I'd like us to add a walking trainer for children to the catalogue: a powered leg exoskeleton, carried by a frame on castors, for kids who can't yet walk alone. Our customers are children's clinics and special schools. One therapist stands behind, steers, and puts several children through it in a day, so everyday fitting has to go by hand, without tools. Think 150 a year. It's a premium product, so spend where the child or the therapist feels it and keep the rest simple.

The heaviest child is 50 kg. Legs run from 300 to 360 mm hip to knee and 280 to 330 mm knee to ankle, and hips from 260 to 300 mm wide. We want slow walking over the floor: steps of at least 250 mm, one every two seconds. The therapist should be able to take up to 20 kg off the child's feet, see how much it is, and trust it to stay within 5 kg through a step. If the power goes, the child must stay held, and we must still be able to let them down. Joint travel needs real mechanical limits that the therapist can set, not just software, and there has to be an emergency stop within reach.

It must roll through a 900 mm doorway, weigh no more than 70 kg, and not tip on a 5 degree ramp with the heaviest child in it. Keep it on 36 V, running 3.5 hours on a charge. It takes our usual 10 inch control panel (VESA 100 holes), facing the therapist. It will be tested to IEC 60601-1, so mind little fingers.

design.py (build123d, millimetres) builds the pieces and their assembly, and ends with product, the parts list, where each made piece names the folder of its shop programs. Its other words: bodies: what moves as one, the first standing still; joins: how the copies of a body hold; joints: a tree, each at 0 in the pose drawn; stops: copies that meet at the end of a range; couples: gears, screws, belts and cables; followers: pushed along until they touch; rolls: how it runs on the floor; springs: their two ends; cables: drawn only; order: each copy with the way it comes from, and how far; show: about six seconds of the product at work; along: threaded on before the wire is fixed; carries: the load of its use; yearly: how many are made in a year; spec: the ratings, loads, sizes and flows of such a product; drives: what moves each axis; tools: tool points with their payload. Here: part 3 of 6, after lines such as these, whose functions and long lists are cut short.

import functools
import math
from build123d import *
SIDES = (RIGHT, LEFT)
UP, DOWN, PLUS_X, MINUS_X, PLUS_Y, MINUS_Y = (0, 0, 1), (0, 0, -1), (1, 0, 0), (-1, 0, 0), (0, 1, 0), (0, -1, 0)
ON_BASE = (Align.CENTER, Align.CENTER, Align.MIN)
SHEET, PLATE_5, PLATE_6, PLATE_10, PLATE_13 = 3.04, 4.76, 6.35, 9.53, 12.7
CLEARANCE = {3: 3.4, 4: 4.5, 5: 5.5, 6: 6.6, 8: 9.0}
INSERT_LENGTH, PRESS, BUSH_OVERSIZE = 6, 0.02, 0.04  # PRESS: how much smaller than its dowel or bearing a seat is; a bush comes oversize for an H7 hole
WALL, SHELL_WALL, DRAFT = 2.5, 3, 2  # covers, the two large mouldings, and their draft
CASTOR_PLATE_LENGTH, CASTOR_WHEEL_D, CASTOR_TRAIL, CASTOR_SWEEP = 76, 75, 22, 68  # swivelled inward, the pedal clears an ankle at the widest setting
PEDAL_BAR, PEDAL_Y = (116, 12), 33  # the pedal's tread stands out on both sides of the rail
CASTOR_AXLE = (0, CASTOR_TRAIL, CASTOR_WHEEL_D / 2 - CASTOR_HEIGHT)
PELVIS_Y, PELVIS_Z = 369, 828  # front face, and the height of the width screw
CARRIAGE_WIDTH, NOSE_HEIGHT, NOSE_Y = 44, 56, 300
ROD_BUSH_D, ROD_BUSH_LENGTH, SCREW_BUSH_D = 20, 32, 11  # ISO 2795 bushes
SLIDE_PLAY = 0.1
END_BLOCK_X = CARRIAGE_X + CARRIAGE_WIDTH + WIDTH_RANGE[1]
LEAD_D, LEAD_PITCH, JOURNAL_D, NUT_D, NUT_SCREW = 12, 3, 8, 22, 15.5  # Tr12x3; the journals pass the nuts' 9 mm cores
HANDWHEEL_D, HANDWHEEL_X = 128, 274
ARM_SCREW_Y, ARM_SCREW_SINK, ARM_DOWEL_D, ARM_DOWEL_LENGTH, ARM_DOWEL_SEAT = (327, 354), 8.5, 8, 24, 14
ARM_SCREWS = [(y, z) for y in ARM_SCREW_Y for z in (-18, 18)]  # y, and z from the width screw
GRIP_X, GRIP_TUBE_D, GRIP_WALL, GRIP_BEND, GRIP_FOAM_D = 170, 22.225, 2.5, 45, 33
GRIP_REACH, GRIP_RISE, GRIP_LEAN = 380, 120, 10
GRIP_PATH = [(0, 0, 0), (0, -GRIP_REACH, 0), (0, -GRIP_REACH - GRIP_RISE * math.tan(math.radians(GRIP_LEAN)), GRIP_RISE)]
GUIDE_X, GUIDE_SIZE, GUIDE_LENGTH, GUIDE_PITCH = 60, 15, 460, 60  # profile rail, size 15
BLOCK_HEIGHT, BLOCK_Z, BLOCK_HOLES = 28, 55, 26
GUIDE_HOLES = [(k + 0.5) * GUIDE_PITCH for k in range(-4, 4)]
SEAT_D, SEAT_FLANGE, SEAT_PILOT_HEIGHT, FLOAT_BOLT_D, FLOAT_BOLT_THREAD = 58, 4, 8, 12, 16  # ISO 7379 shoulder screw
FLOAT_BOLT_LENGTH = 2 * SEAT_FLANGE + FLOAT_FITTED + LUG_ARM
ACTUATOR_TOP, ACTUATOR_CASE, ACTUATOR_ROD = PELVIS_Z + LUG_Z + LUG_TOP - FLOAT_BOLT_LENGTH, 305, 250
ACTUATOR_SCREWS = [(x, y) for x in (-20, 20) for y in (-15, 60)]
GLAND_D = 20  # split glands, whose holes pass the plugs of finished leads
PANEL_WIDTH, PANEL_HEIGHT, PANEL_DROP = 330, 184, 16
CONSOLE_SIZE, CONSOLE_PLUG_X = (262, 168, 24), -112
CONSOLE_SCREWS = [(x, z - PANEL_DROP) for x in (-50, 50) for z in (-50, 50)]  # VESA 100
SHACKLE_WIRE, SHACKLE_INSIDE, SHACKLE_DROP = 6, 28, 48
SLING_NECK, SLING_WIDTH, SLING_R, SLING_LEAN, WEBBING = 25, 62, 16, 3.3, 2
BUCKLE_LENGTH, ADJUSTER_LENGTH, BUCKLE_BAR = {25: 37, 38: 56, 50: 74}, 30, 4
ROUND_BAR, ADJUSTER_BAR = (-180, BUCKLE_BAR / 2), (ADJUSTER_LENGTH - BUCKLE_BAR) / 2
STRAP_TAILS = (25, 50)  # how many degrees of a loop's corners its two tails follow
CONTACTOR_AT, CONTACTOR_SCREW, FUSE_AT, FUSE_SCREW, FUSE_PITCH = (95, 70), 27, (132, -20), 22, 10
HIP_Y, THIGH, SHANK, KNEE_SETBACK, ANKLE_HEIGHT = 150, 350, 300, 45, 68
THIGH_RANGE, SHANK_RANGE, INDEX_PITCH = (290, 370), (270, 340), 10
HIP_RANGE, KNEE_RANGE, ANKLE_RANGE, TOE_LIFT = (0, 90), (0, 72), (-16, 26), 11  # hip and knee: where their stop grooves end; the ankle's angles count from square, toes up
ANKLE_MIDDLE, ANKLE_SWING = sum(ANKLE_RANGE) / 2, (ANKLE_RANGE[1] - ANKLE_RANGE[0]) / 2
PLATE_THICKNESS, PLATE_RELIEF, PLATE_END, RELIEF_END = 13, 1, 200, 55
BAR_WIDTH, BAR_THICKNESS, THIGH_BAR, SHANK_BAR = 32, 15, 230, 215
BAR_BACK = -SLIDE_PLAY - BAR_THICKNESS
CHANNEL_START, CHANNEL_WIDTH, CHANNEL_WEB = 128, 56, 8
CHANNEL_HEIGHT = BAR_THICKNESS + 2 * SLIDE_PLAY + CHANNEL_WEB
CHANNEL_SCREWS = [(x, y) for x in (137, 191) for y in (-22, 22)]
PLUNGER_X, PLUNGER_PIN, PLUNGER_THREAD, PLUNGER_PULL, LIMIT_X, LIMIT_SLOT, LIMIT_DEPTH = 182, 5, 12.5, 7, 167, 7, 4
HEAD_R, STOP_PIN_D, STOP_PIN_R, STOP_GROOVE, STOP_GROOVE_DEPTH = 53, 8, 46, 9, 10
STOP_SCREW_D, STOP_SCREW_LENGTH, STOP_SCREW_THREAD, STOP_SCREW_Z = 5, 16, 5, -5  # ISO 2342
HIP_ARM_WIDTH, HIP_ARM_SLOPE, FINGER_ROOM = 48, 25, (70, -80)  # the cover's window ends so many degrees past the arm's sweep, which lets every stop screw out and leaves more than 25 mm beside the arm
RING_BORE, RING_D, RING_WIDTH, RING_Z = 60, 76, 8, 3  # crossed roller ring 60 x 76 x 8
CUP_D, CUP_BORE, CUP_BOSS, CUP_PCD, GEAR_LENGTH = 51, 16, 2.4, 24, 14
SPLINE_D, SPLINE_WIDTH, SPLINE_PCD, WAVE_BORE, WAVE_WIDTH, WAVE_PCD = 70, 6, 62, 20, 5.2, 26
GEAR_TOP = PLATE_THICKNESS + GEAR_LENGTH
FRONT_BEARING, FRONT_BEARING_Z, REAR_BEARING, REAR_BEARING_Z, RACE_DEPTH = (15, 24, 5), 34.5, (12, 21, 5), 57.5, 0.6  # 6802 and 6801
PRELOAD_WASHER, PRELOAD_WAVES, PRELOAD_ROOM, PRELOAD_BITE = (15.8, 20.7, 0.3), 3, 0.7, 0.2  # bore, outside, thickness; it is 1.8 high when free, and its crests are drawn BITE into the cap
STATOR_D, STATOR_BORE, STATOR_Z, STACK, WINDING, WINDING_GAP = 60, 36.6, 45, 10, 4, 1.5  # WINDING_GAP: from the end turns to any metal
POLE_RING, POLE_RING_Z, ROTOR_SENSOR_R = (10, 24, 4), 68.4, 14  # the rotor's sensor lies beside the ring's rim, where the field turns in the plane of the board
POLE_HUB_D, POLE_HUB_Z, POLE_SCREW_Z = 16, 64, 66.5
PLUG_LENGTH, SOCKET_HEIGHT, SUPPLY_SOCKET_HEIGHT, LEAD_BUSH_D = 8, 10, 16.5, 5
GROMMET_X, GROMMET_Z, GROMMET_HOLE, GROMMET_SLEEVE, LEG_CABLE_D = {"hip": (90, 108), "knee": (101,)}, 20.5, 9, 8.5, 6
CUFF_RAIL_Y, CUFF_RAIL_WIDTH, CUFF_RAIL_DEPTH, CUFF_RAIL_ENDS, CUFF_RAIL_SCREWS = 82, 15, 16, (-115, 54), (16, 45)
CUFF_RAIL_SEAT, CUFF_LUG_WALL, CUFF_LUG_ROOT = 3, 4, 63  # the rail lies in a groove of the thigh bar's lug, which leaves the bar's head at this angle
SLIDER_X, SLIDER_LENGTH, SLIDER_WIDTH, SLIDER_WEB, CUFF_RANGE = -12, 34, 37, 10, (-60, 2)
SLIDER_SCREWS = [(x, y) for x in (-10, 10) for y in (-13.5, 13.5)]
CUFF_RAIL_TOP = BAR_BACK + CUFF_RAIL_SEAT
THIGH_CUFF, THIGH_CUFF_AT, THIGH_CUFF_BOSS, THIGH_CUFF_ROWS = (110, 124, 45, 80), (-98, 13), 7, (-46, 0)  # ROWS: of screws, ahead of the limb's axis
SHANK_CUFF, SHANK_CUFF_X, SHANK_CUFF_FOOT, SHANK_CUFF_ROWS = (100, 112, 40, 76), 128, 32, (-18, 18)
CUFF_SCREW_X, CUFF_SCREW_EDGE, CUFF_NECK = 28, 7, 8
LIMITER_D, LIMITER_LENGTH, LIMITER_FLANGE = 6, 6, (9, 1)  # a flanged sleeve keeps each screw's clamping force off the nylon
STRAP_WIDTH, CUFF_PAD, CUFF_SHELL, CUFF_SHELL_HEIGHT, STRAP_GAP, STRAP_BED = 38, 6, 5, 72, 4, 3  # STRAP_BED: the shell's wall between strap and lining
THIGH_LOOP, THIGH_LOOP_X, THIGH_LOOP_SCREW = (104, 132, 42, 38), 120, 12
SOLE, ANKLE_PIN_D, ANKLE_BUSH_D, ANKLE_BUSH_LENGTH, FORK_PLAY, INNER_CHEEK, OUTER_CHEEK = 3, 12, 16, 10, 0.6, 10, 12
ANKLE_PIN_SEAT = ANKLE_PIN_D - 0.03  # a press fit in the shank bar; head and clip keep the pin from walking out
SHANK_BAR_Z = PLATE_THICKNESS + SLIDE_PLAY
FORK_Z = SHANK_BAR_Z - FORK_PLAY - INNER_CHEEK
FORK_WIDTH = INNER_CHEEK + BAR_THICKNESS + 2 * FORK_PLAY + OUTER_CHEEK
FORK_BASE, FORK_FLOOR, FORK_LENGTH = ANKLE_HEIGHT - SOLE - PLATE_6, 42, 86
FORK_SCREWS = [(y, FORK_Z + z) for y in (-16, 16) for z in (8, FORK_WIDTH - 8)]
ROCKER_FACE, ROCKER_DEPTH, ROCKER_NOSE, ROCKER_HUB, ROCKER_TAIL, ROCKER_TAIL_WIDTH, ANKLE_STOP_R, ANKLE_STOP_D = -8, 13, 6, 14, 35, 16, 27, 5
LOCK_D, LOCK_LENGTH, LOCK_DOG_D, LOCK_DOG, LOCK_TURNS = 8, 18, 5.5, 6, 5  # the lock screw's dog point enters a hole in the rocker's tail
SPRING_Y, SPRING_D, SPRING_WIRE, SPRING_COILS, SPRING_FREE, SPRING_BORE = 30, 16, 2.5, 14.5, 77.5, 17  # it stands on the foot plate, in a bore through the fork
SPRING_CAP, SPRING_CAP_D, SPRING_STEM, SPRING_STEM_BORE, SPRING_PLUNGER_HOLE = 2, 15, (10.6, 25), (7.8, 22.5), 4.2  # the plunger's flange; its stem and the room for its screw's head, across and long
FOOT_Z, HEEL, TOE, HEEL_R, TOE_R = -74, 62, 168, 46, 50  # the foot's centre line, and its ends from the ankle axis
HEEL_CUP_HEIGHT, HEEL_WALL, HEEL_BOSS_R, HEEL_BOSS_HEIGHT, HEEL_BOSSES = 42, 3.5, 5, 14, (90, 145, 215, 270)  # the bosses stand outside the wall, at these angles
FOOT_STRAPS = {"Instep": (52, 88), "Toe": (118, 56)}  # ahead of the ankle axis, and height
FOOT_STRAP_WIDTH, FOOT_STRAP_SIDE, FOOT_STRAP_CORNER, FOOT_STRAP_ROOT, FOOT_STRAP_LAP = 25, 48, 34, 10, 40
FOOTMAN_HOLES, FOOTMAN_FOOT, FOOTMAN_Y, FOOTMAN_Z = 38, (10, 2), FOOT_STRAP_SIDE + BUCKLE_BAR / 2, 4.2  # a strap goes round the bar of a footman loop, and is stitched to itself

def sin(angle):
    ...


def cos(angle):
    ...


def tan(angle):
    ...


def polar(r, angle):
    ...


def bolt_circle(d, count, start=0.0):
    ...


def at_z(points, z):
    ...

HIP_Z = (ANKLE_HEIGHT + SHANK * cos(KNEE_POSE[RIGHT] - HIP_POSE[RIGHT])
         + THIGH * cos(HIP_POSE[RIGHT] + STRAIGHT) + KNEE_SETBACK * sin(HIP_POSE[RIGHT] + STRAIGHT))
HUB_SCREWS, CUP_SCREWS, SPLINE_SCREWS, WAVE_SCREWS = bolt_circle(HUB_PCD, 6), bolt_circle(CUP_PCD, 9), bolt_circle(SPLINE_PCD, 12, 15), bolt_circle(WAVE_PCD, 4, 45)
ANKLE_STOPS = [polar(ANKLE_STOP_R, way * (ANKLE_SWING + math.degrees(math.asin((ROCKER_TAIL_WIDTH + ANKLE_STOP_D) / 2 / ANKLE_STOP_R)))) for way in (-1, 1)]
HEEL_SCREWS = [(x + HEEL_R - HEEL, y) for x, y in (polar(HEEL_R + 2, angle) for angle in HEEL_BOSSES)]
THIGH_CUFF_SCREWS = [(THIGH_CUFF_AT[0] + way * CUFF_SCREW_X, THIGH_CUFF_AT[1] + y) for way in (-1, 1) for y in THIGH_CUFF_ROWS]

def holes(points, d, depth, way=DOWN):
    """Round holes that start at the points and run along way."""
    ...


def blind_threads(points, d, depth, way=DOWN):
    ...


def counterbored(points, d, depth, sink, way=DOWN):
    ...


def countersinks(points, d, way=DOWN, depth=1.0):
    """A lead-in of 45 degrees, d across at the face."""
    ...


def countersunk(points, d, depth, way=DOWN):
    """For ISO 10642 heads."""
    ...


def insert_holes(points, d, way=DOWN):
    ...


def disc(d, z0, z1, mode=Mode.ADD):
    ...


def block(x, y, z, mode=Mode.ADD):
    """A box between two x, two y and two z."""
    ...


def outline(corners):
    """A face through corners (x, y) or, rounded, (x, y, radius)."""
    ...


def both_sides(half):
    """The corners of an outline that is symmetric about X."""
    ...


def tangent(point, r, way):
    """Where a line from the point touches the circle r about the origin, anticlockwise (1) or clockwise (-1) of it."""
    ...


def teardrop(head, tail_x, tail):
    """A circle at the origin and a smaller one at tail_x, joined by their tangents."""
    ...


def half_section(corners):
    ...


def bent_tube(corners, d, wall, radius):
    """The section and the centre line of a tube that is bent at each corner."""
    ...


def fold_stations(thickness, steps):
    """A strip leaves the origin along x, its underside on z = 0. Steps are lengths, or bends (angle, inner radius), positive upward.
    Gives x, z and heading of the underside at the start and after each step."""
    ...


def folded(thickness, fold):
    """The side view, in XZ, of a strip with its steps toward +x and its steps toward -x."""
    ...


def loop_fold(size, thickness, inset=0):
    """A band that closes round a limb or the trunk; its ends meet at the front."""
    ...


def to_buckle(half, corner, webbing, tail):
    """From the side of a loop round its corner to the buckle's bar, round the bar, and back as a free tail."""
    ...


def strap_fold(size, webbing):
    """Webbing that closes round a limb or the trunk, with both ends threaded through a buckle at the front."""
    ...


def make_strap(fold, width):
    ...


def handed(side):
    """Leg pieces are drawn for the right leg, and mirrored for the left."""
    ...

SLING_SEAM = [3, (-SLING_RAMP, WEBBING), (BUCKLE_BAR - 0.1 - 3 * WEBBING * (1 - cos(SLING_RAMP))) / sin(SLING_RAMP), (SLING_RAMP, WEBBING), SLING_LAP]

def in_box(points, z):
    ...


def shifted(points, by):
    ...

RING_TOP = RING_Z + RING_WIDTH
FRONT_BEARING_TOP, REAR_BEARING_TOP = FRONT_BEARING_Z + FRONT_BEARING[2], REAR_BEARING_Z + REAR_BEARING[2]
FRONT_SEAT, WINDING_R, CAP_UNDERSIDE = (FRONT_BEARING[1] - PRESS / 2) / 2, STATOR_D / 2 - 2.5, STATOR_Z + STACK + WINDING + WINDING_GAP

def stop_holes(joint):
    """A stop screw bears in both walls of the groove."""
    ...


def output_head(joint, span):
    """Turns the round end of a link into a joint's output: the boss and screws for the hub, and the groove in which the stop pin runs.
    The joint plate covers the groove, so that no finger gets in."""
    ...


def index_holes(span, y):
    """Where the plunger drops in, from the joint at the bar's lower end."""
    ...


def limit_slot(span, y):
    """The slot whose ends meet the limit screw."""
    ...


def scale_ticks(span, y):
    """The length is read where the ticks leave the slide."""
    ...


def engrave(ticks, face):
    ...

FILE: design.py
def make_hip_arm(side, cross_drilled=True):
    """From the hip carriage forward and down to the hip axis, which is its origin."""
    front, rear = HIP_Y - ARM_SCREWS[0][0] + 11, HIP_Y - ARM_SCREWS[-1][0] - 10
    middle, edge = HIP_Z - PELVIS_Z, HIP_ARM_WIDTH / 2 / cos(HIP_ARM_SLOPE)
    with BuildPart() as arm:
        with BuildSketch(Plane.XY.offset(BAR_BACK)) as shape:
            Circle(HEAD_R)
            add(outline([(-edge, 0), (front * tan(HIP_ARM_SLOPE) - edge, front, 7), (middle - NOSE_HEIGHT / 2, front, 8), (middle - NOSE_HEIGHT / 2, rear, 8),
                         (rear * tan(HIP_ARM_SLOPE) + edge, rear, 20), (edge, 0)]))
            fillet([v for v in shape.vertices() if abs(math.hypot(v.X, v.Y) - HEAD_R) < 0.01 and v.Y < -1], 8)
        extrude(amount=BAR_THICKNESS)
        output_head("hip", HIP_RANGE)
        if cross_drilled:
            stop_holes("hip")
        holes([(middle + z, HIP_Y - y, BAR_BACK) for y, z in ARM_SCREWS], 8, BAR_THICKNESS, UP)
        holes([(middle, HIP_Y - y, BAR_BACK) for y in ARM_SCREW_Y], ARM_DOWEL_D + PRESS, BAR_THICKNESS, UP)
        with BuildSketch(Plane.XY.offset(BAR_BACK)):
            with Locations(polar(122, -90 - HIP_ARM_SLOPE)):
                SlotOverall(110, 26, rotation=90 - HIP_ARM_SLOPE)
        extrude(amount=9, mode=Mode.SUBTRACT)
        handed(side)
    return arm.part


THIGH_EDGE = Plane((0, KNEE_SETBACK + BAR_WIDTH / 2, BAR_BACK + BAR_THICKNESS / 2), x_dir=PLUS_X, z_dir=PLUS_Y)  # the scale is repeated on the bar's front
EDGE_TICKS = [((x, -4), (x, 4)) for (x, _), _ in scale_ticks(THIGH_RANGE, 0)]


def make_thigh_bar(side, cross_drilled=True):
    """Slides in the hip's channel; its origin is the knee axis, which lies behind the bar."""
    rear, front = KNEE_SETBACK - BAR_WIDTH / 2, KNEE_SETBACK + BAR_WIDTH / 2
    waist, root, top, end = (-76, rear, 18), polar(HEAD_R, CUFF_LUG_ROOT)[0], SLIDER_X + SLIDER_LENGTH / 2 + CUFF_RANGE[1], CUFF_RAIL_ENDS[1]
    groove = (CUFF_RAIL_Y - CUFF_RAIL_DEPTH / 2, CUFF_RAIL_Y + CUFF_RAIL_DEPTH / 2)
    near, far = groove[0] - CUFF_LUG_WALL, groove[1] + CUFF_LUG_WALL
    lug = [(top, front, 4), (top, far, 3), (end, far, 3), (end, near, 3), (root, near, 10), (root, 0)]
    with BuildPart() as bar:
        with BuildSketch(Plane.XY.offset(BAR_BACK)) as shape:
            Circle(HEAD_R)
            add(outline([(-THIGH_BAR, rear, 3), (-THIGH_BAR, front, 3), *lug, tangent(waist, HEAD_R, 1), waist]))
            fillet(shape.vertices().sort_by_distance((*polar(HEAD_R, CUFF_LUG_ROOT), 0))[0], 8)
        extrude(amount=BAR_THICKNESS)
        block((top, end), groove, (BAR_BACK, CUFF_RAIL_TOP), Mode.SUBTRACT)
        output_head("knee", KNEE_RANGE)
        if cross_drilled:
            stop_holes("knee")
        holes(at_z(index_holes(THIGH_RANGE, KNEE_SETBACK), -SLIDE_PLAY), PLUNGER_PIN + 0.1, 7.5)
        extrude(Plane.XY.offset(BAR_BACK) * limit_slot(THIGH_RANGE, KNEE_SETBACK), LIMIT_DEPTH, dir=UP, mode=Mode.SUBTRACT)
        holes([(x, CUFF_RAIL_Y, BAR_BACK) for x in CUFF_RAIL_SCREWS], 6, BAR_THICKNESS, UP)
        engrave(scale_ticks(THIGH_RANGE, KNEE_SETBACK), Plane.XY.offset(-SLIDE_PLAY))
        engrave(EDGE_TICKS, THIGH_EDGE)
        handed(side)
    return bar.part


def turned_by(corners, angle):
    return [(c[0] * cos(angle) - c[1] * sin(angle), c[0] * sin(angle) + c[1] * cos(angle), *c[2:]) for c in corners]


def make_shank_bar(side):
    """Slides in the knee's channel; its origin is the ankle axis. Its rocker is turned so that the springs hold the toes up."""
    wing, back, tail, top = SPRING_Y + ROCKER_NOSE, ROCKER_FACE - ROCKER_DEPTH, ROCKER_TAIL_WIDTH / 2, SHANK_BAR_Z + BAR_THICKNESS
    front, rear = (turned_by([(back, way * wing, 6), (ROCKER_FACE, way * wing, ROCKER_NOSE), (ROCKER_FACE, way * ROCKER_HUB, 5), (8, way * ROCKER_HUB, 12)], TOE_LIFT)
                   + turned_by([(16, way * tail, 8), (ROCKER_TAIL, way * tail, 4)], ANKLE_MIDDLE) for way in (1, -1))
    with BuildPart() as bar:
        extrude(Plane.XY.offset(SHANK_BAR_Z) * outline([(-SHANK_BAR, BAR_WIDTH / 2, 3), (-32, BAR_WIDTH / 2, 10), *front, *rear[::-1], (-26, -BAR_WIDTH / 2, 10), (-SHANK_BAR, -BAR_WIDTH / 2, 3)]),
                BAR_THICKNESS, dir=UP)
        holes([(0, 0, top)], ANKLE_PIN_SEAT, BAR_THICKNESS)
        countersinks([(0, 0, top)], ANKLE_PIN_D + 1)
        holes([(*polar(ANKLE_STOP_R, TOE_LIFT), top)], LOCK_DOG_D + 0.1, BAR_THICKNESS)
        holes(at_z(index_holes(SHANK_RANGE, 0), top), PLUNGER_PIN + 0.1, 7.5)
        extrude(Plane.XY.offset(SHANK_BAR_Z) * limit_slot(SHANK_RANGE, 0), LIMIT_DEPTH, dir=UP, mode=Mode.SUBTRACT)
        engrave(scale_ticks(SHANK_RANGE, 0), Plane.XY.offset(top))
        handed(side)
    return bar.part


def make_slide_channel():
    with BuildPart() as channel:
        extrude(outline([(x, y, 4) for x, y in ((CHANNEL_START, -CHANNEL_WIDTH / 2), (PLATE_END, -CHANNEL_WIDTH / 2), (PLATE_END, CHANNEL_WIDTH / 2), (CHANNEL_START, CHANNEL_WIDTH / 2))]), CHANNEL_HEIGHT)
        block((CHANNEL_START, PLATE_END), (-BAR_WIDTH / 2 - SLIDE_PLAY, BAR_WIDTH / 2 + SLIDE_PLAY), (0, CHANNEL_HEIGHT - CHANNEL_WEB), Mode.SUBTRACT)
        counterbored(at_z(CHANNEL_SCREWS, CHANNEL_HEIGHT), 5, CHANNEL_HEIGHT, 5.2)
        holes([(LIMIT_X, 0, CHANNEL_HEIGHT)], 6, CHANNEL_WEB)
        holes([(PLUNGER_X, 0, CHANNEL_HEIGHT)], 10, CHANNEL_WEB)
    return channel.part


# ---------------------------------------------------------------- cuffs


CUFF_STOP_X = SLIDER_X - SLIDER_LENGTH / 2 + CUFF_RANGE[0] - 3.5  # the head of an M4 screw ends the slider's way up
CUFF_RAIL_FACE = CUFF_RAIL_DEPTH / 2 - 0.03
CUFF_TICKS = [((x, -3), (x, 3)) for x in range(CUFF_RAIL_ENDS[0] + 10, 0, INDEX_PITCH)]


def make_cuff_rail():
    """Z forward: the ticks are on its front."""
    side = CUFF_RAIL_WIDTH / 2
    with BuildPart() as rail:
        block(CUFF_RAIL_ENDS, (-side, side), (-CUFF_RAIL_FACE, CUFF_RAIL_FACE))
        holes([(x, -side, 0) for x in CUFF_RAIL_SCREWS], CLEARANCE[6], CUFF_RAIL_WIDTH, PLUS_Y)
        holes([(CUFF_STOP_X, -side, 0)], 4, CUFF_RAIL_WIDTH, PLUS_Y)
        engrave(CUFF_TICKS, Plane.XY.offset(CUFF_RAIL_FACE))
    return rail.part


def make_cuff_slider():
    with BuildPart() as slider:
        with BuildSketch():
            RectangleRounded(SLIDER_LENGTH, SLIDER_WIDTH, 3)
        extrude(amount=CUFF_RAIL_WIDTH + SLIDER_WEB)
        block((-SLIDER_LENGTH, SLIDER_LENGTH), (-CUFF_RAIL_DEPTH / 2 - 0.05, CUFF_RAIL_DEPTH / 2 + 0.05), (0, CUFF_RAIL_WIDTH + 0.3), Mode.SUBTRACT)
        blind_threads(at_z(SLIDER_SCREWS, 0), 4, 9, UP)
        holes([(0, 0, CUFF_RAIL_WIDTH + SLIDER_WEB)], 6, SLIDER_WEB)
        holes([(0, 0, CUFF_RAIL_WIDTH / 2)], 5, SLIDER_WIDTH, PLUS_Y)  # a gib screw in its front takes up the play
    return slider.part


def make_cuff_arm():
    """Closes the slider, and reaches back to the thigh cuff, whose rear wing it backs. The left leg takes it turned over."""
    (x, y), half = THIGH_CUFF_AT, CUFF_SHELL_HEIGHT / 2
    x0, x1, y0, y1 = SLIDER_X - SLIDER_LENGTH / 2, SLIDER_X + SLIDER_LENGTH / 2, CUFF_RAIL_Y - SLIDER_WIDTH / 2 - 1, CUFF_RAIL_Y + SLIDER_WIDTH / 2 + 1
    rear = y + THIGH_CUFF_ROWS[0] - CUFF_SCREW_EDGE - 1
    with BuildPart() as arm:
        with BuildSketch():
            add(outline([(x1, y1, 3), (x0, y1, 6), (x - 8, y + 10, 14), (x - half, y + 10, 6), (x - half, rear, 6), (x + half, rear, 6), (x + half, y - 10, 10), (x1, y0, 10)]))
            with Locations((x, y + sum(THIGH_CUFF_ROWS) / 2 - 2)):
                RectangleRounded(32, 30, 8, mode=Mode.SUBTRACT)
        extrude(amount=PLATE_5)
        holes(at_z(shifted(SLIDER_SCREWS, (SLIDER_X, CUFF_RAIL_Y)), 0), CLEARANCE[4], PLATE_5, UP)
        holes(at_z(THIGH_CUFF_SCREWS, 0), 4, PLATE_5, UP)
    return arm.part


def cuff_strap_size(size):
    """The strap takes in the shell's wall, outboard and at the rear."""
    return (size[0] + STRAP_BED, size[1] + STRAP_BED, size[2])


def make_cuff_shell(size, boss, rows):
    """The outboard half of a cuff, about the limb's axis. The strap runs round its outside and through a tunnel, between two deep ribs that stand on the link and brace the rear wing.
    It ends short in front, beside the buckle."""
    width, depth, corner, _ = size
    bed, groove, top, wing = width / 2 - WEBBING + STRAP_BED, STRAP_WIDTH / 2 + 0.5, width / 2 + boss, -depth / 2 - CUFF_SHELL
    rear, front, screws = rows[0] - CUFF_SCREW_EDGE, rows[1] + CUFF_SCREW_EDGE, [(way * CUFF_SCREW_X, y) for way in (-1, 1) for y in rows]
    with BuildPart() as shell:
        with BuildSketch(Plane.YZ):
            RectangleRounded(depth + 2 * CUFF_SHELL, width + 2 * CUFF_SHELL, corner + CUFF_SHELL)
            add(outline([(front, 0), (front, top), (rear, top), (rear, top - CUFF_NECK, 3), (wing, top - CUFF_NECK + wing - rear, 20), (wing, 0)]))
        extrude(amount=CUFF_SHELL_HEIGHT / 2, both=True)
        with BuildSketch(Plane.XZ):
            with Locations((0, width / 2)):
                RectangleRounded(CUFF_SHELL_HEIGHT, width + 10, 12)
        extrude(amount=depth, both=True, mode=Mode.INTERSECT)
        block((-CUFF_SHELL_HEIGHT, CUFF_SHELL_HEIGHT), (0, depth), (-width, 32), Mode.SUBTRACT)
        with BuildSketch(Plane.YZ):
            Rectangle(2 * depth, 2 * width)
            with Locations((-STRAP_BED / 2, STRAP_BED / 2)):
                RectangleRounded(depth + STRAP_BED - 2 * WEBBING, width + STRAP_BED - 2 * WEBBING, corner - WEBBING, mode=Mode.SUBTRACT)
        extrude(amount=groove, both=True, mode=Mode.SUBTRACT)
        block((-groove, groove), (-2 * CUFF_SCREW_EDGE, CUFF_SCREW_EDGE), (bed + WEBBING + 1, bed + WEBBING + 1 + STRAP_BED))
        with BuildSketch(Plane.YZ):
            RectangleRounded(depth - 2 * WEBBING, width - 2 * WEBBING, corner - WEBBING)
            if size == SHANK_CUFF:
                with Locations((0, top - boss / 2 + 2)):
                    Circle(8)
        extrude(amount=CUFF_SHELL_HEIGHT / 2, both=True, mode=Mode.SUBTRACT)
        holes(at_z(screws, top), LIMITER_D + 0.3, LIMITER_LENGTH)
        holes(at_z(screws, top - LIMITER_LENGTH + LIMITER_FLANGE[1]), LIMITER_FLANGE[0] + 0.6, width / 2)
    return shell.part


def make_cuff_pad(size):
    """A lining of cloth-faced foam."""
    with BuildPart() as pad:
        extrude(folded(CUFF_PAD, loop_fold(size, CUFF_PAD, WEBBING)), size[3] / 2, both=True)
    return pad.part


def make_cuff_strap(size):
    return make_strap(strap_fold(cuff_strap_size(size), STRAP_WIDTH), STRAP_WIDTH)


def make_thigh_loop():
    with BuildPart() as loop:
        extrude(folded(WEBBING, strap_fold(THIGH_LOOP, THIGH_LOOP[3])), THIGH_LOOP[3] / 2, both=True)
        holes([(THIGH_LOOP[0] / 2, 0, THIGH_LOOP[1] / 2 + way * THIGH_LOOP_SCREW) for way in (-1, 1)], CLEARANCE[4], WEBBING, MINUS_X)
    return loop.part


def make_loop_pad():
    """The heads of the thigh loop's screws lie sunk in it."""
    with BuildPart() as pad:
        with BuildSketch():
            RectangleRounded(THIGH_LOOP[3], THIGH_LOOP[1] - 2 * THIGH_LOOP[2], 5)
        extrude(amount=CUFF_PAD)
        holes([(0, way * THIGH_LOOP_SCREW, 0) for way in (-1, 1)], 13, CUFF_PAD, UP)
    return pad.part


# ---------------------------------------------------------------- ankle and foot


SPRING_Z = SHANK_BAR_Z + BAR_THICKNESS / 2
FORK_TOP = FORK_Z + FORK_WIDTH
ANKLE_PIN_PROFILE = [(0, FORK_Z - 4.5), (ANKLE_PIN_D / 2, FORK_Z - 4.5, 1), (ANKLE_PIN_D / 2, FORK_TOP + 0.3), (9, FORK_TOP + 0.3), (9, FORK_TOP + 3.3, 0.6), (0, FORK_TOP + 3.3)]

CLIP_GROOVE = (10, FORK_Z - 1.6, 1.3)  # DIN 6799 10: diameter, place, width


def make_ankle_fork():
    half = [(FORK_BASE, FORK_LENGTH / 2), (FORK_FLOOR - 6, FORK_LENGTH / 2, 4), (16, 25, 12), (-15, 15, 12)]
    with BuildPart() as fork:
        extrude(Plane.XY.offset(FORK_Z) * outline(both_sides(half)), FORK_WIDTH, dir=UP)
        block((-FORK_FLOOR, FORK_FLOOR), (-FORK_LENGTH, FORK_LENGTH), (FORK_Z + INNER_CHEEK, FORK_TOP - OUTER_CHEEK), Mode.SUBTRACT)
        holes([(0, 0, FORK_TOP)], ANKLE_BUSH_D, FORK_WIDTH)
        countersinks([(0, 0, FORK_TOP)], ANKLE_BUSH_D + 1)
        holes(at_z(ANKLE_STOPS, FORK_TOP), ANKLE_STOP_D - PRESS, FORK_WIDTH)
        holes([(ANKLE_STOP_R, 0, FORK_TOP)], LOCK_D, OUTER_CHEEK)
        holes([(FORK_BASE, way * SPRING_Y, SPRING_Z) for way in (-1, 1)], SPRING_BORE, FORK_BASE, MINUS_X)
        blind_threads([(FORK_BASE, y, z) for y, z in FORK_SCREWS], 5, 11, MINUS_X)
    return fork.part


SPRING_PLUNGER_PROFILE = [(SPRING_PLUNGER_HOLE / 2, -SPRING_STEM[1]), (SPRING_STEM[0] / 2, -SPRING_STEM[1], 0.8), (SPRING_STEM[0] / 2, -SPRING_CAP), (SPRING_CAP_D / 2, -SPRING_CAP), (SPRING_CAP_D / 2, 0, 0.3),
                          (SPRING_STEM_BORE[0] / 2, 0), (SPRING_STEM_BORE[0] / 2, -SPRING_STEM_BORE[1]), (SPRING_PLUNGER_HOLE / 2, -SPRING_STEM_BORE[1])]


def make_spring_plunger():
    """Caps an ankle spring, and slides on the screw that keeps the spring loaded."""
    with BuildPart() as plunger:
        revolve(half_section(SPRING_PLUNGER_PROFILE), Axis.Z)
    return plunger.part


def make_ankle_pin():
    d, z, width = CLIP_GROOVE
    with BuildPart() as pin:
        revolve(half_section(ANKLE_PIN_PROFILE), Axis.Z)
        revolve(half_section([(d / 2, z), (ANKLE_PIN_D, z), (ANKLE_PIN_D, z + width), (d / 2, z + width)]), Axis.Z, mode=Mode.SUBTRACT)
    return pin.part


def foot_outline():
    """From above: X forward of the ankle axis, Y from the foot's centre line, outboard on the right foot negative."""
    with BuildSketch(mode=Mode.PRIVATE) as shape:
        add(Plane((TOE - TOE_R, 0, 0), x_dir=MINUS_X, z_dir=UP) * teardrop(TOE_R, TOE - TOE_R + HEEL - HEEL_R, HEEL_R))
        with Locations(*HEEL_SCREWS):
            Circle(HEEL_BOSS_R + 3)
        for ahead, _ in FOOT_STRAPS.values():
            with Locations((ahead, 0)):
                RectangleRounded(FOOTMAN_HOLES + 14, 2 * FOOTMAN_Y + 14, 6)
        add(outline([(-22, 0), (-22, FOOT_Z - FORK_Z + 14, 8), (-FORK_LENGTH / 2, FOOT_Z - FORK_Z, 4), (-FORK_LENGTH / 2, FOOT_Z - FORK_TOP, 4), (FORK_LENGTH / 2, FOOT_Z - FORK_TOP, 4),
                     (FORK_LENGTH / 2, 0)]))
    return shape.sketch


FORK_SCREWS_ON_FOOT = [(y, FOOT_Z - z) for y, z in FORK_SCREWS]
FOOT_STRAP_SCREWS = [(ahead + end * FOOTMAN_HOLES / 2, way * FOOTMAN_Y) for ahead, _ in FOOT_STRAPS.values() for way in (-1, 1) for end in (-1, 1)]


def make_foot_plate(side):
    with BuildPart() as plate:
        extrude(foot_outline(), PLATE_6, dir=UP)
        countersunk(at_z(FORK_SCREWS_ON_FOOT, 0), 5, PLATE_6, UP)
        countersunk(at_z(HEEL_SCREWS, 0), 4, PLATE_6, UP)
        holes(at_z(FOOT_STRAP_SCREWS, 0), 4, PLATE_6, UP)
        holes([(way * SPRING_Y, FOOT_Z - SPRING_Z, 0) for way in (-1, 1)], 4, PLATE_6, UP)  # threads of the springs' screws
        handed(side)
    return plate.part


def make_sole():
    """The left foot takes it turned over."""
    with BuildPart() as sole:
        extrude(foot_outline(), SOLE, dir=UP)
    return sole.part


def make_heel_cup():
    centre = HEEL_R - HEEL
    with BuildPart() as cup:
        with BuildSketch():
            with Locations((centre + HEEL_R, 0)):
                SlotOverall(4 * HEEL_R, 2 * HEEL_R)
                SlotOverall(4 * HEEL_R - 2 * HEEL_WALL, 2 * HEEL_R - 2 * HEEL_WALL, mode=Mode.SUBTRACT)
        extrude(amount=HEEL_CUP_HEIGHT)
        with Locations(*HEEL_SCREWS):
            Cylinder(HEEL_BOSS_R, HEEL_BOSS_HEIGHT, align=ON_BASE)
        extrude(Plane.XZ * outline([(-HEEL - 1, 0), (-HEEL - 1, HEEL_CUP_HEIGHT - 1), (centre - 14, HEEL_CUP_HEIGHT - 1, 25), (24, 16, 8), (24, 0)]), HEEL, both=True, mode=Mode.INTERSECT)
        insert_holes(at_z(HEEL_SCREWS, 0), 4, UP)
    return cup.part


def foot_strap_fold(height):
    """One of a strap's two halves, from a point on the shoe's side: up and through the buckle; and down, round the loop's bar and back up along itself."""
    turn_back = [FOOT_STRAP_ROOT - FOOTMAN_Z, ROUND_BAR, *SLING_SEAM[:-1]]
    rise = height - FOOT_STRAP_CORNER - FOOT_STRAP_ROOT
    straight, r = rise + fold_stations(WEBBING, turn_back)[-1][0], FOOT_STRAP_CORNER + 0.1
    return [rise, *to_buckle(FOOT_STRAP_SIDE, FOOT_STRAP_CORNER, FOOT_STRAP_WIDTH, STRAP_TAILS[0])], turn_back + [straight, (-math.degrees((FOOT_STRAP_LAP - straight) / r), r)]


# ---------------------------------------------------------------- bought parts

CAP_HEAD = {3: (5.5, 2.5), 4: (7, 3), 5: (8.5, 4), 6: (10, 5), 8: (13, 6)}  # across the head, and the key
BUTTON_HEAD = {3: (5.7, 2), 4: (7.6, 2.5), 5: (9.5, 3), 6: (10.5, 4)}
WASHERS = {"Washer M4": (4.3, 12, 1), "Washer M8": (8.4, 16, 1.6)}  # bore, outside, thickness; the large one spreads the grip on webbing
SCREWS = {
    "Mast screw": ("ISO4762", 8, 25), "Actuator screw": ("ISO4762", 6, 25), "Guide screw": ("ISO4762", 4, 14), "Block screw": ("ISO4762", 4, 14),
    "Lug screw": ("ISO10642", 8, 25), "Slot cover screw, thread lock": ("ISO7380", 4, 12), "Cover button screw": ("ISO7380", 4, 10),
    "Shell screw": ("ISO7380", 4, 12), "Box screw": ("ISO7380", 4, 10), "Ear screw": ("ISO7380", 6, 20), "Plate screw": ("ISO7380", 5, 16),
    "Handle screw": ("ISO7380", 5, 30), "Post bolt": ("ISO4762", 6, 90), "End block screw": ("ISO10642", 5, 20), "Lead nut screw": ("ISO4762", 4, 14),
    "Spacer screw": ("ISO7380", 6, 16), "Spine screw": ("ISO10642", 6, 16), "Belt screw": ("ISO10642", 5, 20), "Saddle screw, thread lock": ("ISO7380", 5, 20),
    "Saddle guide screw, thread lock": ("ISO10642", 5, 16), "Footman loop screw, thread lock": ("ISO7380", 4, 8), "Console plate screw": ("ISO4762", 5, 45), "Gib screw, thread lock": ("ISO4026", 5, 12),
    "Box hanger screw, thread lock": ("ISO7380", 5, 10), "Clamp screw": ("ISO4762", 6, 40), "Grip bolt": ("ISO4762", 6, 40),
    "Hip arm screw, thread lock": ("ISO4762", 8, 50), "Board screw": ("ISO7380", 3, 6), "Wave generator screw, thread lock": ("ISO10642", 3, 10),
    "Wave hub screw, thread lock": ("ISO4026", 3, 10), "Encoder set screw, thread lock": ("ISO4026", 3, 3), "Motor screw, thread lock": ("ISO4762", 3, 35),
    "Circular spline screw, thread lock": ("ISO4762", 3, 12), "Flexspline screw, thread lock": ("ISO4762", 4, 10),
    "Housing screw, thread lock": ("ISO4762", 4, 14), "Hub screw, thread lock": ("ISO4762", 5, 16), "Channel screw, thread lock": ("ISO4762", 5, 30),
    "Limit screw, thread lock": ("ISO4026", 6, 12), "Drive cover screw": ("ISO4762", 3, 25), "Cuff rail screw, thread lock": ("ISO7380", 6, 25),
    "Cuff stop screw, thread lock": ("ISO4762", 4, 10), "Cuff arm screw": ("ISO7380", 4, 12), "Cuff screw, thread lock": ("ISO7380", 4, 12),
    "Strap screw": ("ISO7380", 4, 8), "Spring screw, thread lock": ("ISO4762", 4, 50), "Fork screw, thread lock": ("ISO10642", 5, 16),
    "Heel cup screw": ("ISO10642", 4, 12), "Handwheel screw, thread lock": ("ISO4026", 5, 8), "Grip set screw, thread lock": ("ISO4026", 6, 8),
}
BRIGHT_SCREWS = ("Plate screw", "Shell screw", "Handle screw", "Console plate screw", "Clamp screw", "Gib screw, thread lock")


def hexagon(across, z0, z1, mode=Mode.ADD):
    extrude(Plane.XY.offset(z0) * outline(bolt_circle(across / cos(30), 6)), z1 - z0, dir=UP, mode=mode)


@functools.cache
def make_screw(standard, d, length):
    tip = [(0, -length), (d / 2, -length, 0.1 * d)]
    with BuildPart() as screw:
        if standard == "ISO4762":
            (head, key), top = CAP_HEAD[d], d
            revolve(half_section(tip + [(d / 2, 0), (head / 2, 0), (head / 2, top, 0.1 * d), (0, top)]), Axis.Z)
        elif standard == "ISO7380":
            (head, key), top = BUTTON_HEAD[d], 0.55 * d
            revolve(half_section(tip + [(d / 2, 0), (head / 2, 0), (head / 2, 0.08 * d), (0.43 * head, 0.3 * d), (0.7 * key, top), (0, top)]), Axis.Z)
        elif standard == "ISO10642":
            key, top = CAP_HEAD[d][1] - 1, 0
            revolve(half_section(tip + [(d / 2, -0.62 * d), (1.12 * d, 0), (0, 0)]), Axis.Z)
        else:
            key, top = d / 2, 0
            revolve(half_section(tip + [(d / 2, 0), (0, 0)]), Axis.Z)
        hexagon(key, top - 0.4 * d, top, Mode.SUBTRACT)
    return screw.part


def make_round(corners):
    """A bought part that is a body of revolution."""
    with BuildPart() as part:
        revolve(half_section(corners), Axis.Z)
    return part.part


def make_ring(bore, outside, z0, z1, *edge):
    return make_round([(bore / 2, z0, *edge), (outside / 2, z0, *edge), (outside / 2, z1, *edge), (bore / 2, z1, *edge)])


def make_washer(bore, outside, thickness):
    return make_ring(bore, outside, 0, thickness)


def make_limiter():
    bore, r, (flange, thickness) = 2.15, LIMITER_D / 2, LIMITER_FLANGE
    return make_round([(bore, 0), (r, 0), (r, LIMITER_LENGTH - thickness), (flange / 2, LIMITER_LENGTH - thickness), (flange / 2, LIMITER_LENGTH), (bore, LIMITER_LENGTH)])


def make_dowel(d, length):
    return make_round([(0, 0), (d / 2, 0, 0.1 * d), (d / 2, length, 0.1 * d), (0, length)])


def make_nut(d, across, height):
    with BuildPart() as nut:
        hexagon(across, 0, height)
        disc(d, 0, height, Mode.SUBTRACT)
    return nut.part


def make_weld_nut():
    with BuildPart() as nut:
        hexagon(19, 0, 10)
        disc(14.8, -1.2, 0)
        disc(12, -1.2, 10, Mode.SUBTRACT)
    return nut.part


def make_bearing_ring(size, outer):
    """The inner ring, or the outer ring with its balls and seals."""
    bore, outside, width = size
    seat, back = (outside / 2, bore / 2 + 1.5) if outer else (bore / 2, bore / 2 + 1.45)
    race = [(back, width / 2 + RACE_DEPTH), (back - RACE_DEPTH, width / 2), (back, width / 2 - RACE_DEPTH)]
    return make_round([(back, 0), (seat, 0, 0.3), (seat, width, 0.3), (back, width), *race])


def make_preload_washer():
    *rims, thickness = PRELOAD_WASHER
    rise = (PRELOAD_ROOM + PRELOAD_BITE - thickness) / 2
    waves = [Edge.make_spline([(*polar(d / 2, angle), rise * (1 - cos(PRELOAD_WAVES * angle))) for angle in range(0, 360, 15)], periodic=True) for d in rims]
    with BuildPart() as washer:
        add(Solid.extrude(Face.make_surface_from_curves(*waves), (0, 0, thickness)))
    return washer.part


def make_roller_ring(outer):
    pitch, middle = (RING_BORE + RING_D) / 4, RING_Z + RING_WIDTH / 2
    r, back = (pitch + 0.05, RING_D / 2) if outer else (pitch, RING_BORE / 2)
    seal = 1.4 if outer else -1.4
    return make_round([(back, RING_Z, 0.3), (r + seal, RING_Z), (r + seal, RING_Z + 0.5), (r, RING_Z + 0.5), (r, middle - 2), (r + 2, middle), (r, middle + 2),
                       (r, RING_TOP - 0.5), (r + seal, RING_TOP - 0.5), (r + seal, RING_TOP), (back, RING_TOP, 0.3)])


def make_flexspline():
    boss, r = PLATE_THICKNESS + CUP_BOSS, CUP_D / 2
    with BuildPart() as cup:
        revolve(half_section([(CUP_BORE / 2, PLATE_THICKNESS, 0.3), (16, PLATE_THICKNESS), (16, boss - 0.7), (r, boss - 0.7), (r, GEAR_TOP), (r - 0.6, GEAR_TOP), (r - 0.6, boss), (CUP_BORE / 2, boss)]), Axis.Z)
        holes(at_z(CUP_SCREWS, boss), CLEARANCE[4], CUP_BOSS)
    return cup.part


def make_circular_spline():
    with BuildPart() as spline:
        add(make_ring(CUP_D + 0.2, SPLINE_D, GEAR_TOP - SPLINE_WIDTH, GEAR_TOP, 0.3))
        holes(at_z(SPLINE_SCREWS, GEAR_TOP), CLEARANCE[3], SPLINE_WIDTH)
    return spline.part


def make_wave_generator():
    with BuildPart() as wave:
        add(make_ring(WAVE_BORE, CUP_D - 1.4, GEAR_TOP - WAVE_WIDTH, GEAR_TOP, 0.3))
        holes(at_z(WAVE_SCREWS, GEAR_TOP), 3, WAVE_WIDTH)
    return wave.part


def make_stator():
    bore, r, z0, z1 = STATOR_BORE / 2, STATOR_D / 2, STATOR_Z, STATOR_Z + STACK
    return make_round([(bore, z0), (bore + 1, z0), (bore + 1, z0 - WINDING, 1.5), (WINDING_R, z0 - WINDING, 1.5), (WINDING_R, z0), (r, z0, 0.3), (r, z1), (WINDING_R, z1),
                       (WINDING_R, z1 + WINDING, 1.5), (bore + 1, z1 + WINDING, 1.5), (bore + 1, z1), (bore, z1)])


def make_rotor():
    bore, r = FRONT_BEARING[0] / 2 + 0.02, STATOR_BORE / 2 - 0.5
    return make_round([(bore, FRONT_BEARING_TOP), (8.8, FRONT_BEARING_TOP), (8.8, STATOR_Z - 1), (r, STATOR_Z - 1), (r, STATOR_Z + STACK + 1), (bore, STATOR_Z + STACK + 1)])


def make_pole_ring():
    with BuildPart() as ring:
        add(make_ring(*POLE_RING[:2], POLE_RING_Z, POLE_RING_Z + POLE_RING[2]))
        add(make_ring(POLE_RING[0], POLE_HUB_D, POLE_HUB_Z, POLE_RING_Z))
        holes([(0, 0, POLE_SCREW_Z)], 3, POLE_HUB_D, PLUS_X)
    return ring.part


def make_standoff(d, length, stud):
    with BuildPart() as standoff:
        hexagon({3: 5.5, 4: 7}[d], 0, length)
        disc(d, -stud, 0)
        disc(d, length - min(length - 2, 10), length, Mode.SUBTRACT)
    return standoff.part


def make_plunger_body():
    with BuildPart() as body:
        disc(10, -PLUNGER_THREAD, 0)
        hexagon(12, 0, 6)
        disc(9, 6, 17)
        disc(PLUNGER_PIN + 0.05, -PLUNGER_THREAD, 17, Mode.SUBTRACT)
    return body.part


def make_plunger_pin():
    r, tip = PLUNGER_PIN / 2 - 0.01, -PLATE_THICKNESS - 6
    return make_round([(0, tip), (r, tip, 0.5), (r, 17), (5.5, 17), (5.5, 23), (9, 26, 0.8), (9, 31, 1.5), (0, 32)])


def make_thumb_screw(length):
    with BuildPart() as screw:
        revolve(half_section([(0, -length), (3, -length, 0.6), (3, 0), (5.5, 0), (5.5, 8), (9.5, 10), (9.5, 17, 1.5), (0, 17)]), Axis.Z)
        holes(at_z(bolt_circle(22, 6), 17), 6, 9)
    return screw.part


def make_lock_screw():
    dog, r = LOCK_DOG_D / 2, LOCK_D / 2
    with BuildPart() as screw:
        revolve(half_section([(0, -LOCK_LENGTH), (dog, -LOCK_LENGTH, 0.6), (dog, LOCK_DOG - LOCK_LENGTH), (r, LOCK_DOG - LOCK_LENGTH, 0.6), (r, 0), (7, 0), (7, 2), (12.5, 3), (12.5, 10, 1.5), (0, 10)]), Axis.Z)
        holes(at_z(bolt_circle(29, 6), 10), 8, 10)
    return screw.part


def make_stop_screw():
    r, top = STOP_SCREW_D / 2, STOP_SCREW_LENGTH - STOP_SCREW_THREAD
    with BuildPart() as screw:
        revolve(half_section([(0, -STOP_SCREW_THREAD), (r, -STOP_SCREW_THREAD, 0.5), (r, top, 0.3), (0, top)]), Axis.Z)
        block((-r, r), (-0.4, 0.4), (top - 1.4, top), Mode.SUBTRACT)
    return screw.part


def make_castor_stem():
    return make_round([(0, -24), (9, -24), (9, -20), (6, -20), (6, -7), (21, -7), (21, 0), (6, 0), (6, 20, 1), (0, 20)])


def make_castor_fork():
    _, y, z = CASTOR_AXLE
    with BuildPart() as fork:
        extrude(Plane.YZ * outline([(-27, -7.1), (-29, -42, 25), (y - 8, z - 20, 12), (y + 24, z - 6, 14), (y + 36, -32, 14), (y + 20, -7.1)]), 31, both=True)
        fillet([e for f in fork.faces().filter_by(Plane.YZ) for e in f.edges() if e.center().Z < -7.2], 10)
        holes([(-15, y, z)], CASTOR_WHEEL_D + 6, 30, PLUS_X)
        with Locations(CASTOR_AXLE):
            Cylinder(4, 32, rotation=(0, 90, 0))
        disc(12.1, -20, -7, Mode.SUBTRACT)
        disc(18.4, -24.5, -19.9, Mode.SUBTRACT)
    return fork.part


def make_castor_wheel():
    r = CASTOR_WHEEL_D / 2
    with BuildPart() as wheel:
        revolve(Plane.XZ * outline([(4.05, -14.8), (10, -14.8), (12, -11), (r - 9, -11), (r - 8, -13), (r, -13, 6), (r, 13, 6), (r - 8, 13), (r - 9, 11), (12, 11), (10, 14.8), (4.05, 14.8)]), Axis.Z)
    return wheel.part


def make_castor_pedal():
    with BuildPart() as pedal:
        with BuildSketch(Plane.XY.offset(-7.1)):
            with Locations((0, PEDAL_Y)):
                SlotOverall(*PEDAL_BAR)
                Rectangle(36, CASTOR_SWEEP, align=(Align.CENTER, Align.MIN))
            Circle(CASTOR_SWEEP, mode=Mode.INTERSECT)
        extrude(amount=5)
    return pedal.part


def make_guide_rail():
    with BuildPart() as rail:
        block((-GUIDE_LENGTH / 2, GUIDE_LENGTH / 2), (-GUIDE_SIZE / 2, GUIDE_SIZE / 2), (0, GUIDE_SIZE))
        for s in SIDES:
            block((-GUIDE_LENGTH, GUIDE_LENGTH), (s * 6, s * 8), (8, 12), Mode.SUBTRACT)
        holes([(x, 0, GUIDE_SIZE) for x in GUIDE_HOLES], 4.5, GUIDE_SIZE)
        holes([(x, 0, GUIDE_SIZE) for x in GUIDE_HOLES], 7.5, 5.3)
    return rail.part


BLOCK_THREADS = [(i * BLOCK_HOLES / 2, j * BLOCK_HOLES / 2) for i in (-1, 1) for j in (-1, 1)]


def make_guide_block():
    with BuildPart() as carriage:
        block((-30.5, 30.5), (-17, 17), (4.3, BLOCK_HEIGHT))
        block((-31, 31), (-7.55, 7.55), (0, GUIDE_SIZE + 0.05), Mode.SUBTRACT)
        for s in SIDES:
            block((-30.5, 30.5), (s * 6.05, s * 8), (8.05, 11.95))
        holes(at_z(BLOCK_THREADS, BLOCK_HEIGHT), 4, 6)
    return carriage.part


def make_actuator_case():
    with BuildPart() as case:
        extrude(outline([(-28, -26, 8), (28, -26, 8), (28, 78, 8), (-28, 78, 8)]), 58)
        disc(40, 58, ACTUATOR_CASE)
        with Locations((0, 50, 58)):
            Cylinder(23, 115, align=ON_BASE)
        disc(20.1, 62, ACTUATOR_CASE, Mode.SUBTRACT)
        holes(at_z(ACTUATOR_SCREWS, 0), 6, 14, UP)
        hexagon(6, 0, 8, Mode.SUBTRACT)
    return case.part


def make_actuator_rod():
    return make_round([(0, -ACTUATOR_ROD), (10, -ACTUATOR_ROD), (10, 0, 0.5), (5, 0), (5, -20), (0, -20)])


def make_float_bolt():
    r, top = FLOAT_BOLT_D / 2, FLOAT_BOLT_LENGTH + 9
    with BuildPart() as bolt:
        revolve(half_section([(0, -FLOAT_BOLT_THREAD), (5, -FLOAT_BOLT_THREAD, 1), (5, 0), (r, 0), (r, FLOAT_BOLT_LENGTH), (9, FLOAT_BOLT_LENGTH), (9, top, 1), (0, top)]), Axis.Z)
        hexagon(6, top - 5, top, Mode.SUBTRACT)
    return bolt.part


def make_stop_button():
    return make_round([(0, -26), (10, -26), (10, -12), (11, -12), (11, 0), (20, 0), (20, 5, 1.5), (14, 7), (14, 16), (7, 16), (7, 6), (0, 6)])


def make_stop_mushroom():
    return make_round([(0, 10), (6.95, 10), (6.95, 21), (13, 21), (20, 26), (20, 31, 1.5), (11, 34), (0, 35)])


def make_console():
    width, height, depth = CONSOLE_SIZE
    with BuildPart() as console:
        with BuildSketch():
            RectangleRounded(width, height, 10)
        extrude(amount=-depth)
        block((-width / 2 + 18, width / 2 - 18), (-height / 2 + 16, height / 2 - 16), (-depth, 1 - depth), Mode.SUBTRACT)
        holes([(x, z + PANEL_DROP, 0) for x, z in CONSOLE_SCREWS], 4, 8)
        holes([(CONSOLE_PLUG_X, -height / 2, -depth / 2)], 12, 10, PLUS_Y)
    return console.part


def make_console_plug():
    return make_round([(0, -8), (6, -8), (6, 0), (9, 0), (9, 16, 1), (7.5, 16), (7.5, 44), (5, 56), (0, 56)])


def make_shackle_bow():
    x = (SHACKLE_INSIDE + SHACKLE_WIRE) / 2
    with BuildPart() as bow:
        with BuildLine() as path:
            FilletPolyline((-x, 0, -5.5), (-x, 0, -SHACKLE_DROP), (x, 0, -SHACKLE_DROP), (x, 0, -5.5), radius=4.5)
        sweep(Face(Wire.make_circle(SHACKLE_WIRE / 2, Plane((-x, 0, -5.5)))), path.wire())
        with Locations((-x, 0, 0), (x, 0, 0)):
            Cylinder(8, SHACKLE_WIRE + 1, rotation=(0, 90, 0))
        holes([(0, 0, 0)], 8.2, 2 * x, MINUS_X)
        holes([(0, 0, 0)], 8, 2 * x, PLUS_X)
    return bow.part


SHACKLE_WIDTH = SHACKLE_INSIDE + 2 * SHACKLE_WIRE + 1


def make_lead_screw():
    """Along z, with the handwheel's end up."""
    shoulder, end = END_BLOCK_X - 2.1, HANDWHEEL_X + 22
    with BuildPart() as screw:
        revolve(half_section([(0, -END_BLOCK_X - 12), (JOURNAL_D / 2, -END_BLOCK_X - 12, 0.5), (JOURNAL_D / 2, -shoulder), (LEAD_D / 2, -shoulder), (LEAD_D / 2, shoulder),
                              (JOURNAL_D / 2, shoulder), (JOURNAL_D / 2, end, 0.5), (0, end)]), Axis.Z)
        block((JOURNAL_D / 2 - 1, JOURNAL_D), (-JOURNAL_D, JOURNAL_D), (HANDWHEEL_X + 2, end), Mode.SUBTRACT)
    return screw.part


def make_screw_bush():
    bore, r = JOURNAL_D / 2 + 0.02, (SCREW_BUSH_D + BUSH_OVERSIZE) / 2
    return make_round([(bore, -1.5), (7, -1.5), (7, 0), (r, 0), (r, 10.5, 0.4), (bore, 10.5)])


def make_lead_nut():
    with BuildPart() as nut:
        revolve(half_section([(LEAD_D / 2 + 0.05, -6), (20, -6), (20, 0), (NUT_D / 2, 0), (NUT_D / 2, 26, 0.5), (LEAD_D / 2 + 0.05, 26)]), Axis.Z)
        holes([(0, -NUT_SCREW, 0), (0, NUT_SCREW, 0)], CLEARANCE[4], 6)
    return nut.part


def make_handwheel():
    r, rim, rim_z = HANDWHEEL_D / 2, 7.5, 27
    with BuildPart() as wheel:
        revolve(half_section([(JOURNAL_D / 2 + 0.01, 0), (13, 0, 1), (13, 24, 2), (JOURNAL_D / 2 + 0.01, 24)]), Axis.Z)
        with Locations((0, 0, rim_z)):
            Torus(r - rim, rim)
        for angle in (60, 180, 300):
            spoke = Plane((0, 0, 0), x_dir=(*polar(1, angle), 0), z_dir=(*polar(1, angle - 90), 0))
            extrude(spoke * outline([(9, 13), (r - rim - 1, rim_z - 3.5), (r - rim - 1, rim_z + 3.5), (9, 21)]), 6, both=True)
        holes([(13, 0, 9)], 5, 10, MINUS_X)
    return wheel.part


def make_grip_foam():
    top = Vector(GRIP_PATH[2])
    with BuildPart() as foam:
        sweep(*bent_tube([(0, 42 - GRIP_REACH, 0), *GRIP_PATH[1:]], GRIP_FOAM_D, (GRIP_FOAM_D - GRIP_TUBE_D) / 2, GRIP_BEND))
        add(Plane(top, z_dir=top - Vector(GRIP_PATH[1])) * make_round([(0, 0), (GRIP_FOAM_D / 2, 0), (GRIP_FOAM_D / 2, 7, 4), (0, 8)]))
    return foam.part


def strap_frame(length, webbing, middle):
    """A moulded frame with a bar at each end, and so much solid between their windows."""
    height, bar = BUCKLE_BAR + 2 * WEBBING, (length - BUCKLE_BAR) / 2
    with BuildPart(mode=Mode.PRIVATE) as body:
        with BuildSketch():
            RectangleRounded(length, webbing + 8, 2)
        extrude(amount=height)
        for way in (-1, 1):
            block((way * middle / 2, way * length), (-webbing / 2 - 0.5, webbing / 2 + 0.5), (0, height), Mode.SUBTRACT)
        with Locations((-bar, 0, height / 2), (bar, 0, height / 2)):
            Cylinder(BUCKLE_BAR / 2, webbing + 2, rotation=(90, 0, 0))
    return body.part


def make_buckle(webbing):
    """A side-release buckle, shut."""
    length, width = BUCKLE_LENGTH[webbing], webbing + 8
    with BuildPart() as buckle:
        add(strap_frame(length, webbing, length - 2 * (BUCKLE_BAR + WEBBING + 1)))
        with BuildSketch():
            with Locations((0, -width / 2 - 2), (0, width / 2 + 2)):
                Ellipse(length / 5, width / 4)
        extrude(amount=8, mode=Mode.SUBTRACT)
        block((length / 8, length / 8 + 1), (-width, width), (6.5, 8), Mode.SUBTRACT)
    return buckle.part


def make_adjuster(webbing):
    return strap_frame(ADJUSTER_LENGTH, webbing, BUCKLE_BAR + 2 * WEBBING)


def make_footman_loop():
    (d, thickness), half = FOOTMAN_FOOT, FOOT_STRAP_WIDTH / 2 + 0.5
    with BuildPart() as loop:
        with BuildSketch():
            SlotCenterToCenter(FOOTMAN_HOLES, d)
        extrude(amount=thickness)
        with BuildSketch(Plane.YZ):
            add(outline([(-d / 2, 0), (d / 2, 0), (3, FOOTMAN_Z + 3, 2.5), (-3, FOOTMAN_Z + 3, 2.5)]))
        extrude(amount=half + thickness, both=True)
        block((-half, half), (-d, d), (0, d), Mode.SUBTRACT)
        with Locations((0, 0, FOOTMAN_Z)):
            Cylinder(BUCKLE_BAR / 2, 2 * half + 1, rotation=(0, 90, 0))
        holes([(way * FOOTMAN_HOLES / 2, 0, 0) for way in (-1, 1)], CLEARANCE[4], thickness, UP)
    return loop.part


def make_boxed_unit(size, threads):
    """A cased unit with blind threaded inserts, which is screwed to the box plate from outside: X up, Y across."""
    with BuildPart() as unit:
        with BuildSketch():
            RectangleRounded(size[1], size[0], 4)
        extrude(amount=size[2])
        holes(in_box(threads, 0), 4, 7, UP)
    return unit.part


def make_fuse_holder():
    with BuildPart() as holder:
        add(make_boxed_unit((3 * FUSE_PITCH + 2, 2 * FUSE_SCREW + 14, 22), [(0, -FUSE_SCREW), (0, FUSE_SCREW)]))
        with Locations(*[(0, way * FUSE_PITCH, 22) for way in (-1, 0, 1)]):
            Box(11, 4, 6, align=ON_BASE)
    return holder.part


def make_contactor():
    with BuildPart() as contactor:
        with BuildSketch():
            SlotOverall(2 * CONTACTOR_SCREW + 14, 18, rotation=90)
        extrude(amount=8)
        disc(40, 0, 36)
        with Locations((0, -10, 36), (0, 10, 36)):
            Cylinder(4, 5, align=ON_BASE)
        holes(in_box([(-CONTACTOR_SCREW, 0), (CONTACTOR_SCREW, 0)], 0), 4, 7, UP)
    return contactor.part


def make_gland():
    r = GLAND_D / 2
    with BuildPart() as gland:
        revolve(half_section([(3.25, -9), (r, -9), (r, 5), (r + 2, 5), (r + 2, 16), (r - 2, 21), (3.25, 21)]), Axis.Z)
        hexagon(24, 0, 3.5)
        disc(6.5, -9, 21, Mode.SUBTRACT)
    return gland.part


def make_panel_unit(head):
    """A switch or a socket with an M12 bush."""
    return make_round([(0, -20), (5, -20), (5, -10), (6, -10), (6, 0), (8, 0), (8, 2.5, 0.5), (5, 2.5), (5, 2.5 + head), (0, 2.5 + head)])


def make_grommet():
    bore, r = LEG_CABLE_D / 2 + 0.25, GROMMET_HOLE / 2
    return make_round([(bore, -WALL - 5), (GROMMET_SLEEVE / 2, -WALL - 5), (GROMMET_SLEEVE / 2, -WALL - 1.5), (r + 1.5, -WALL - 1.5),
                       (r + 1.5, -WALL), (r, -WALL), (r, 0), (r + 1.5, 0), (r + 1.5, 2, 0.8), (bore, 2)])


def make_cable_tie():
    """Draws a grommet's sleeve tight on the cable, and so takes the pull off the plug."""
    r = GROMMET_SLEEVE / 2
    with BuildPart() as tie:
        disc(2 * r + 2.2, -2.5, 0)
        block((r + 0.2, r + 4.5), (-2.3, 2.3), (-3.5, 0))
        disc(2 * r, -2.5, 0, Mode.SUBTRACT)
    return tie.part


CONNECTORS = {"Leg": (3, 2), "Motor": (5, 1), "Lift": (4, 2), "Console lead": (2, 2), "Stop": (4, 1), "Logic": (2, 1), "Coil": (3, 1)}  # Micro-Fit 3.0: columns and rows


def socket_depth(kind):
    return 3 * CONNECTORS[kind][1] + 1.4


def make_socket(kind):
    """It opens toward +Z, and stands on the board or lies on its back."""
    width, depth = 3 * CONNECTORS[kind][0] + 3.6, socket_depth(kind)
    with BuildPart() as socket:
        block((-width / 2, width / 2), (-depth / 2, depth / 2), (0, SOCKET_HEIGHT))
        block((-width / 2 + 1.3, width / 2 - 1.3), (-depth / 2 + 0.8, depth / 2 - 0.8), (3, SOCKET_HEIGHT), Mode.SUBTRACT)
        block((-0.7, 0.7), (depth / 2, depth / 2 + 1), (SOCKET_HEIGHT - 3, SOCKET_HEIGHT - 1))
    return socket.part


def make_plug(kind):
    width, depth, top = 3 * CONNECTORS[kind][0] + 0.9, socket_depth(kind), SOCKET_HEIGHT + PLUG_LENGTH
    with BuildPart() as plug:
        block((-width / 2, width / 2), (-depth / 2 + 0.85, depth / 2 - 0.85), (3, top))
        block((-width / 2, width / 2), (-depth / 2 + 0.3, depth / 2), (SOCKET_HEIGHT, top))
        block((-1.7, 1.7), (depth / 2, depth / 2 + 1.1), (SOCKET_HEIGHT, SOCKET_HEIGHT + 2))
        block((-1.7, 1.7), (depth / 2 + 1.1, depth / 2 + 2.2), (SOCKET_HEIGHT - 4, top - 1))
    return plug.part


def supply_outline(inset):
    x, y = 8 - inset, 4.2 - inset
    return outline([(-x, -y), (x - 2.5, -y), (x, 2.5 - y), (x, y - 2.5), (x - 2.5, y), (-x, y)])


def make_supply_socket():
    with BuildPart() as socket:
        extrude(supply_outline(0), SUPPLY_SOCKET_HEIGHT)
        extrude(Plane.XY.offset(9) * supply_outline(0.9), SUPPLY_SOCKET_HEIGHT, mode=Mode.SUBTRACT)
    return socket.part


def make_supply_plug():
    with BuildPart() as plug:
        extrude(Plane.XY.offset(9) * supply_outline(0.95), SUPPLY_SOCKET_HEIGHT - 9)
        extrude(Plane.XY.offset(SUPPLY_SOCKET_HEIGHT) * supply_outline(0), PLUG_LENGTH)
    return plug.part


def make_e_clip():
    with BuildPart() as clip:
        add(make_ring(CLIP_GROOVE[0], 20, 0, 1.2))
        block((0, 11), (-4.2, 4.2), (0, 1.2), Mode.SUBTRACT)
    return clip.part
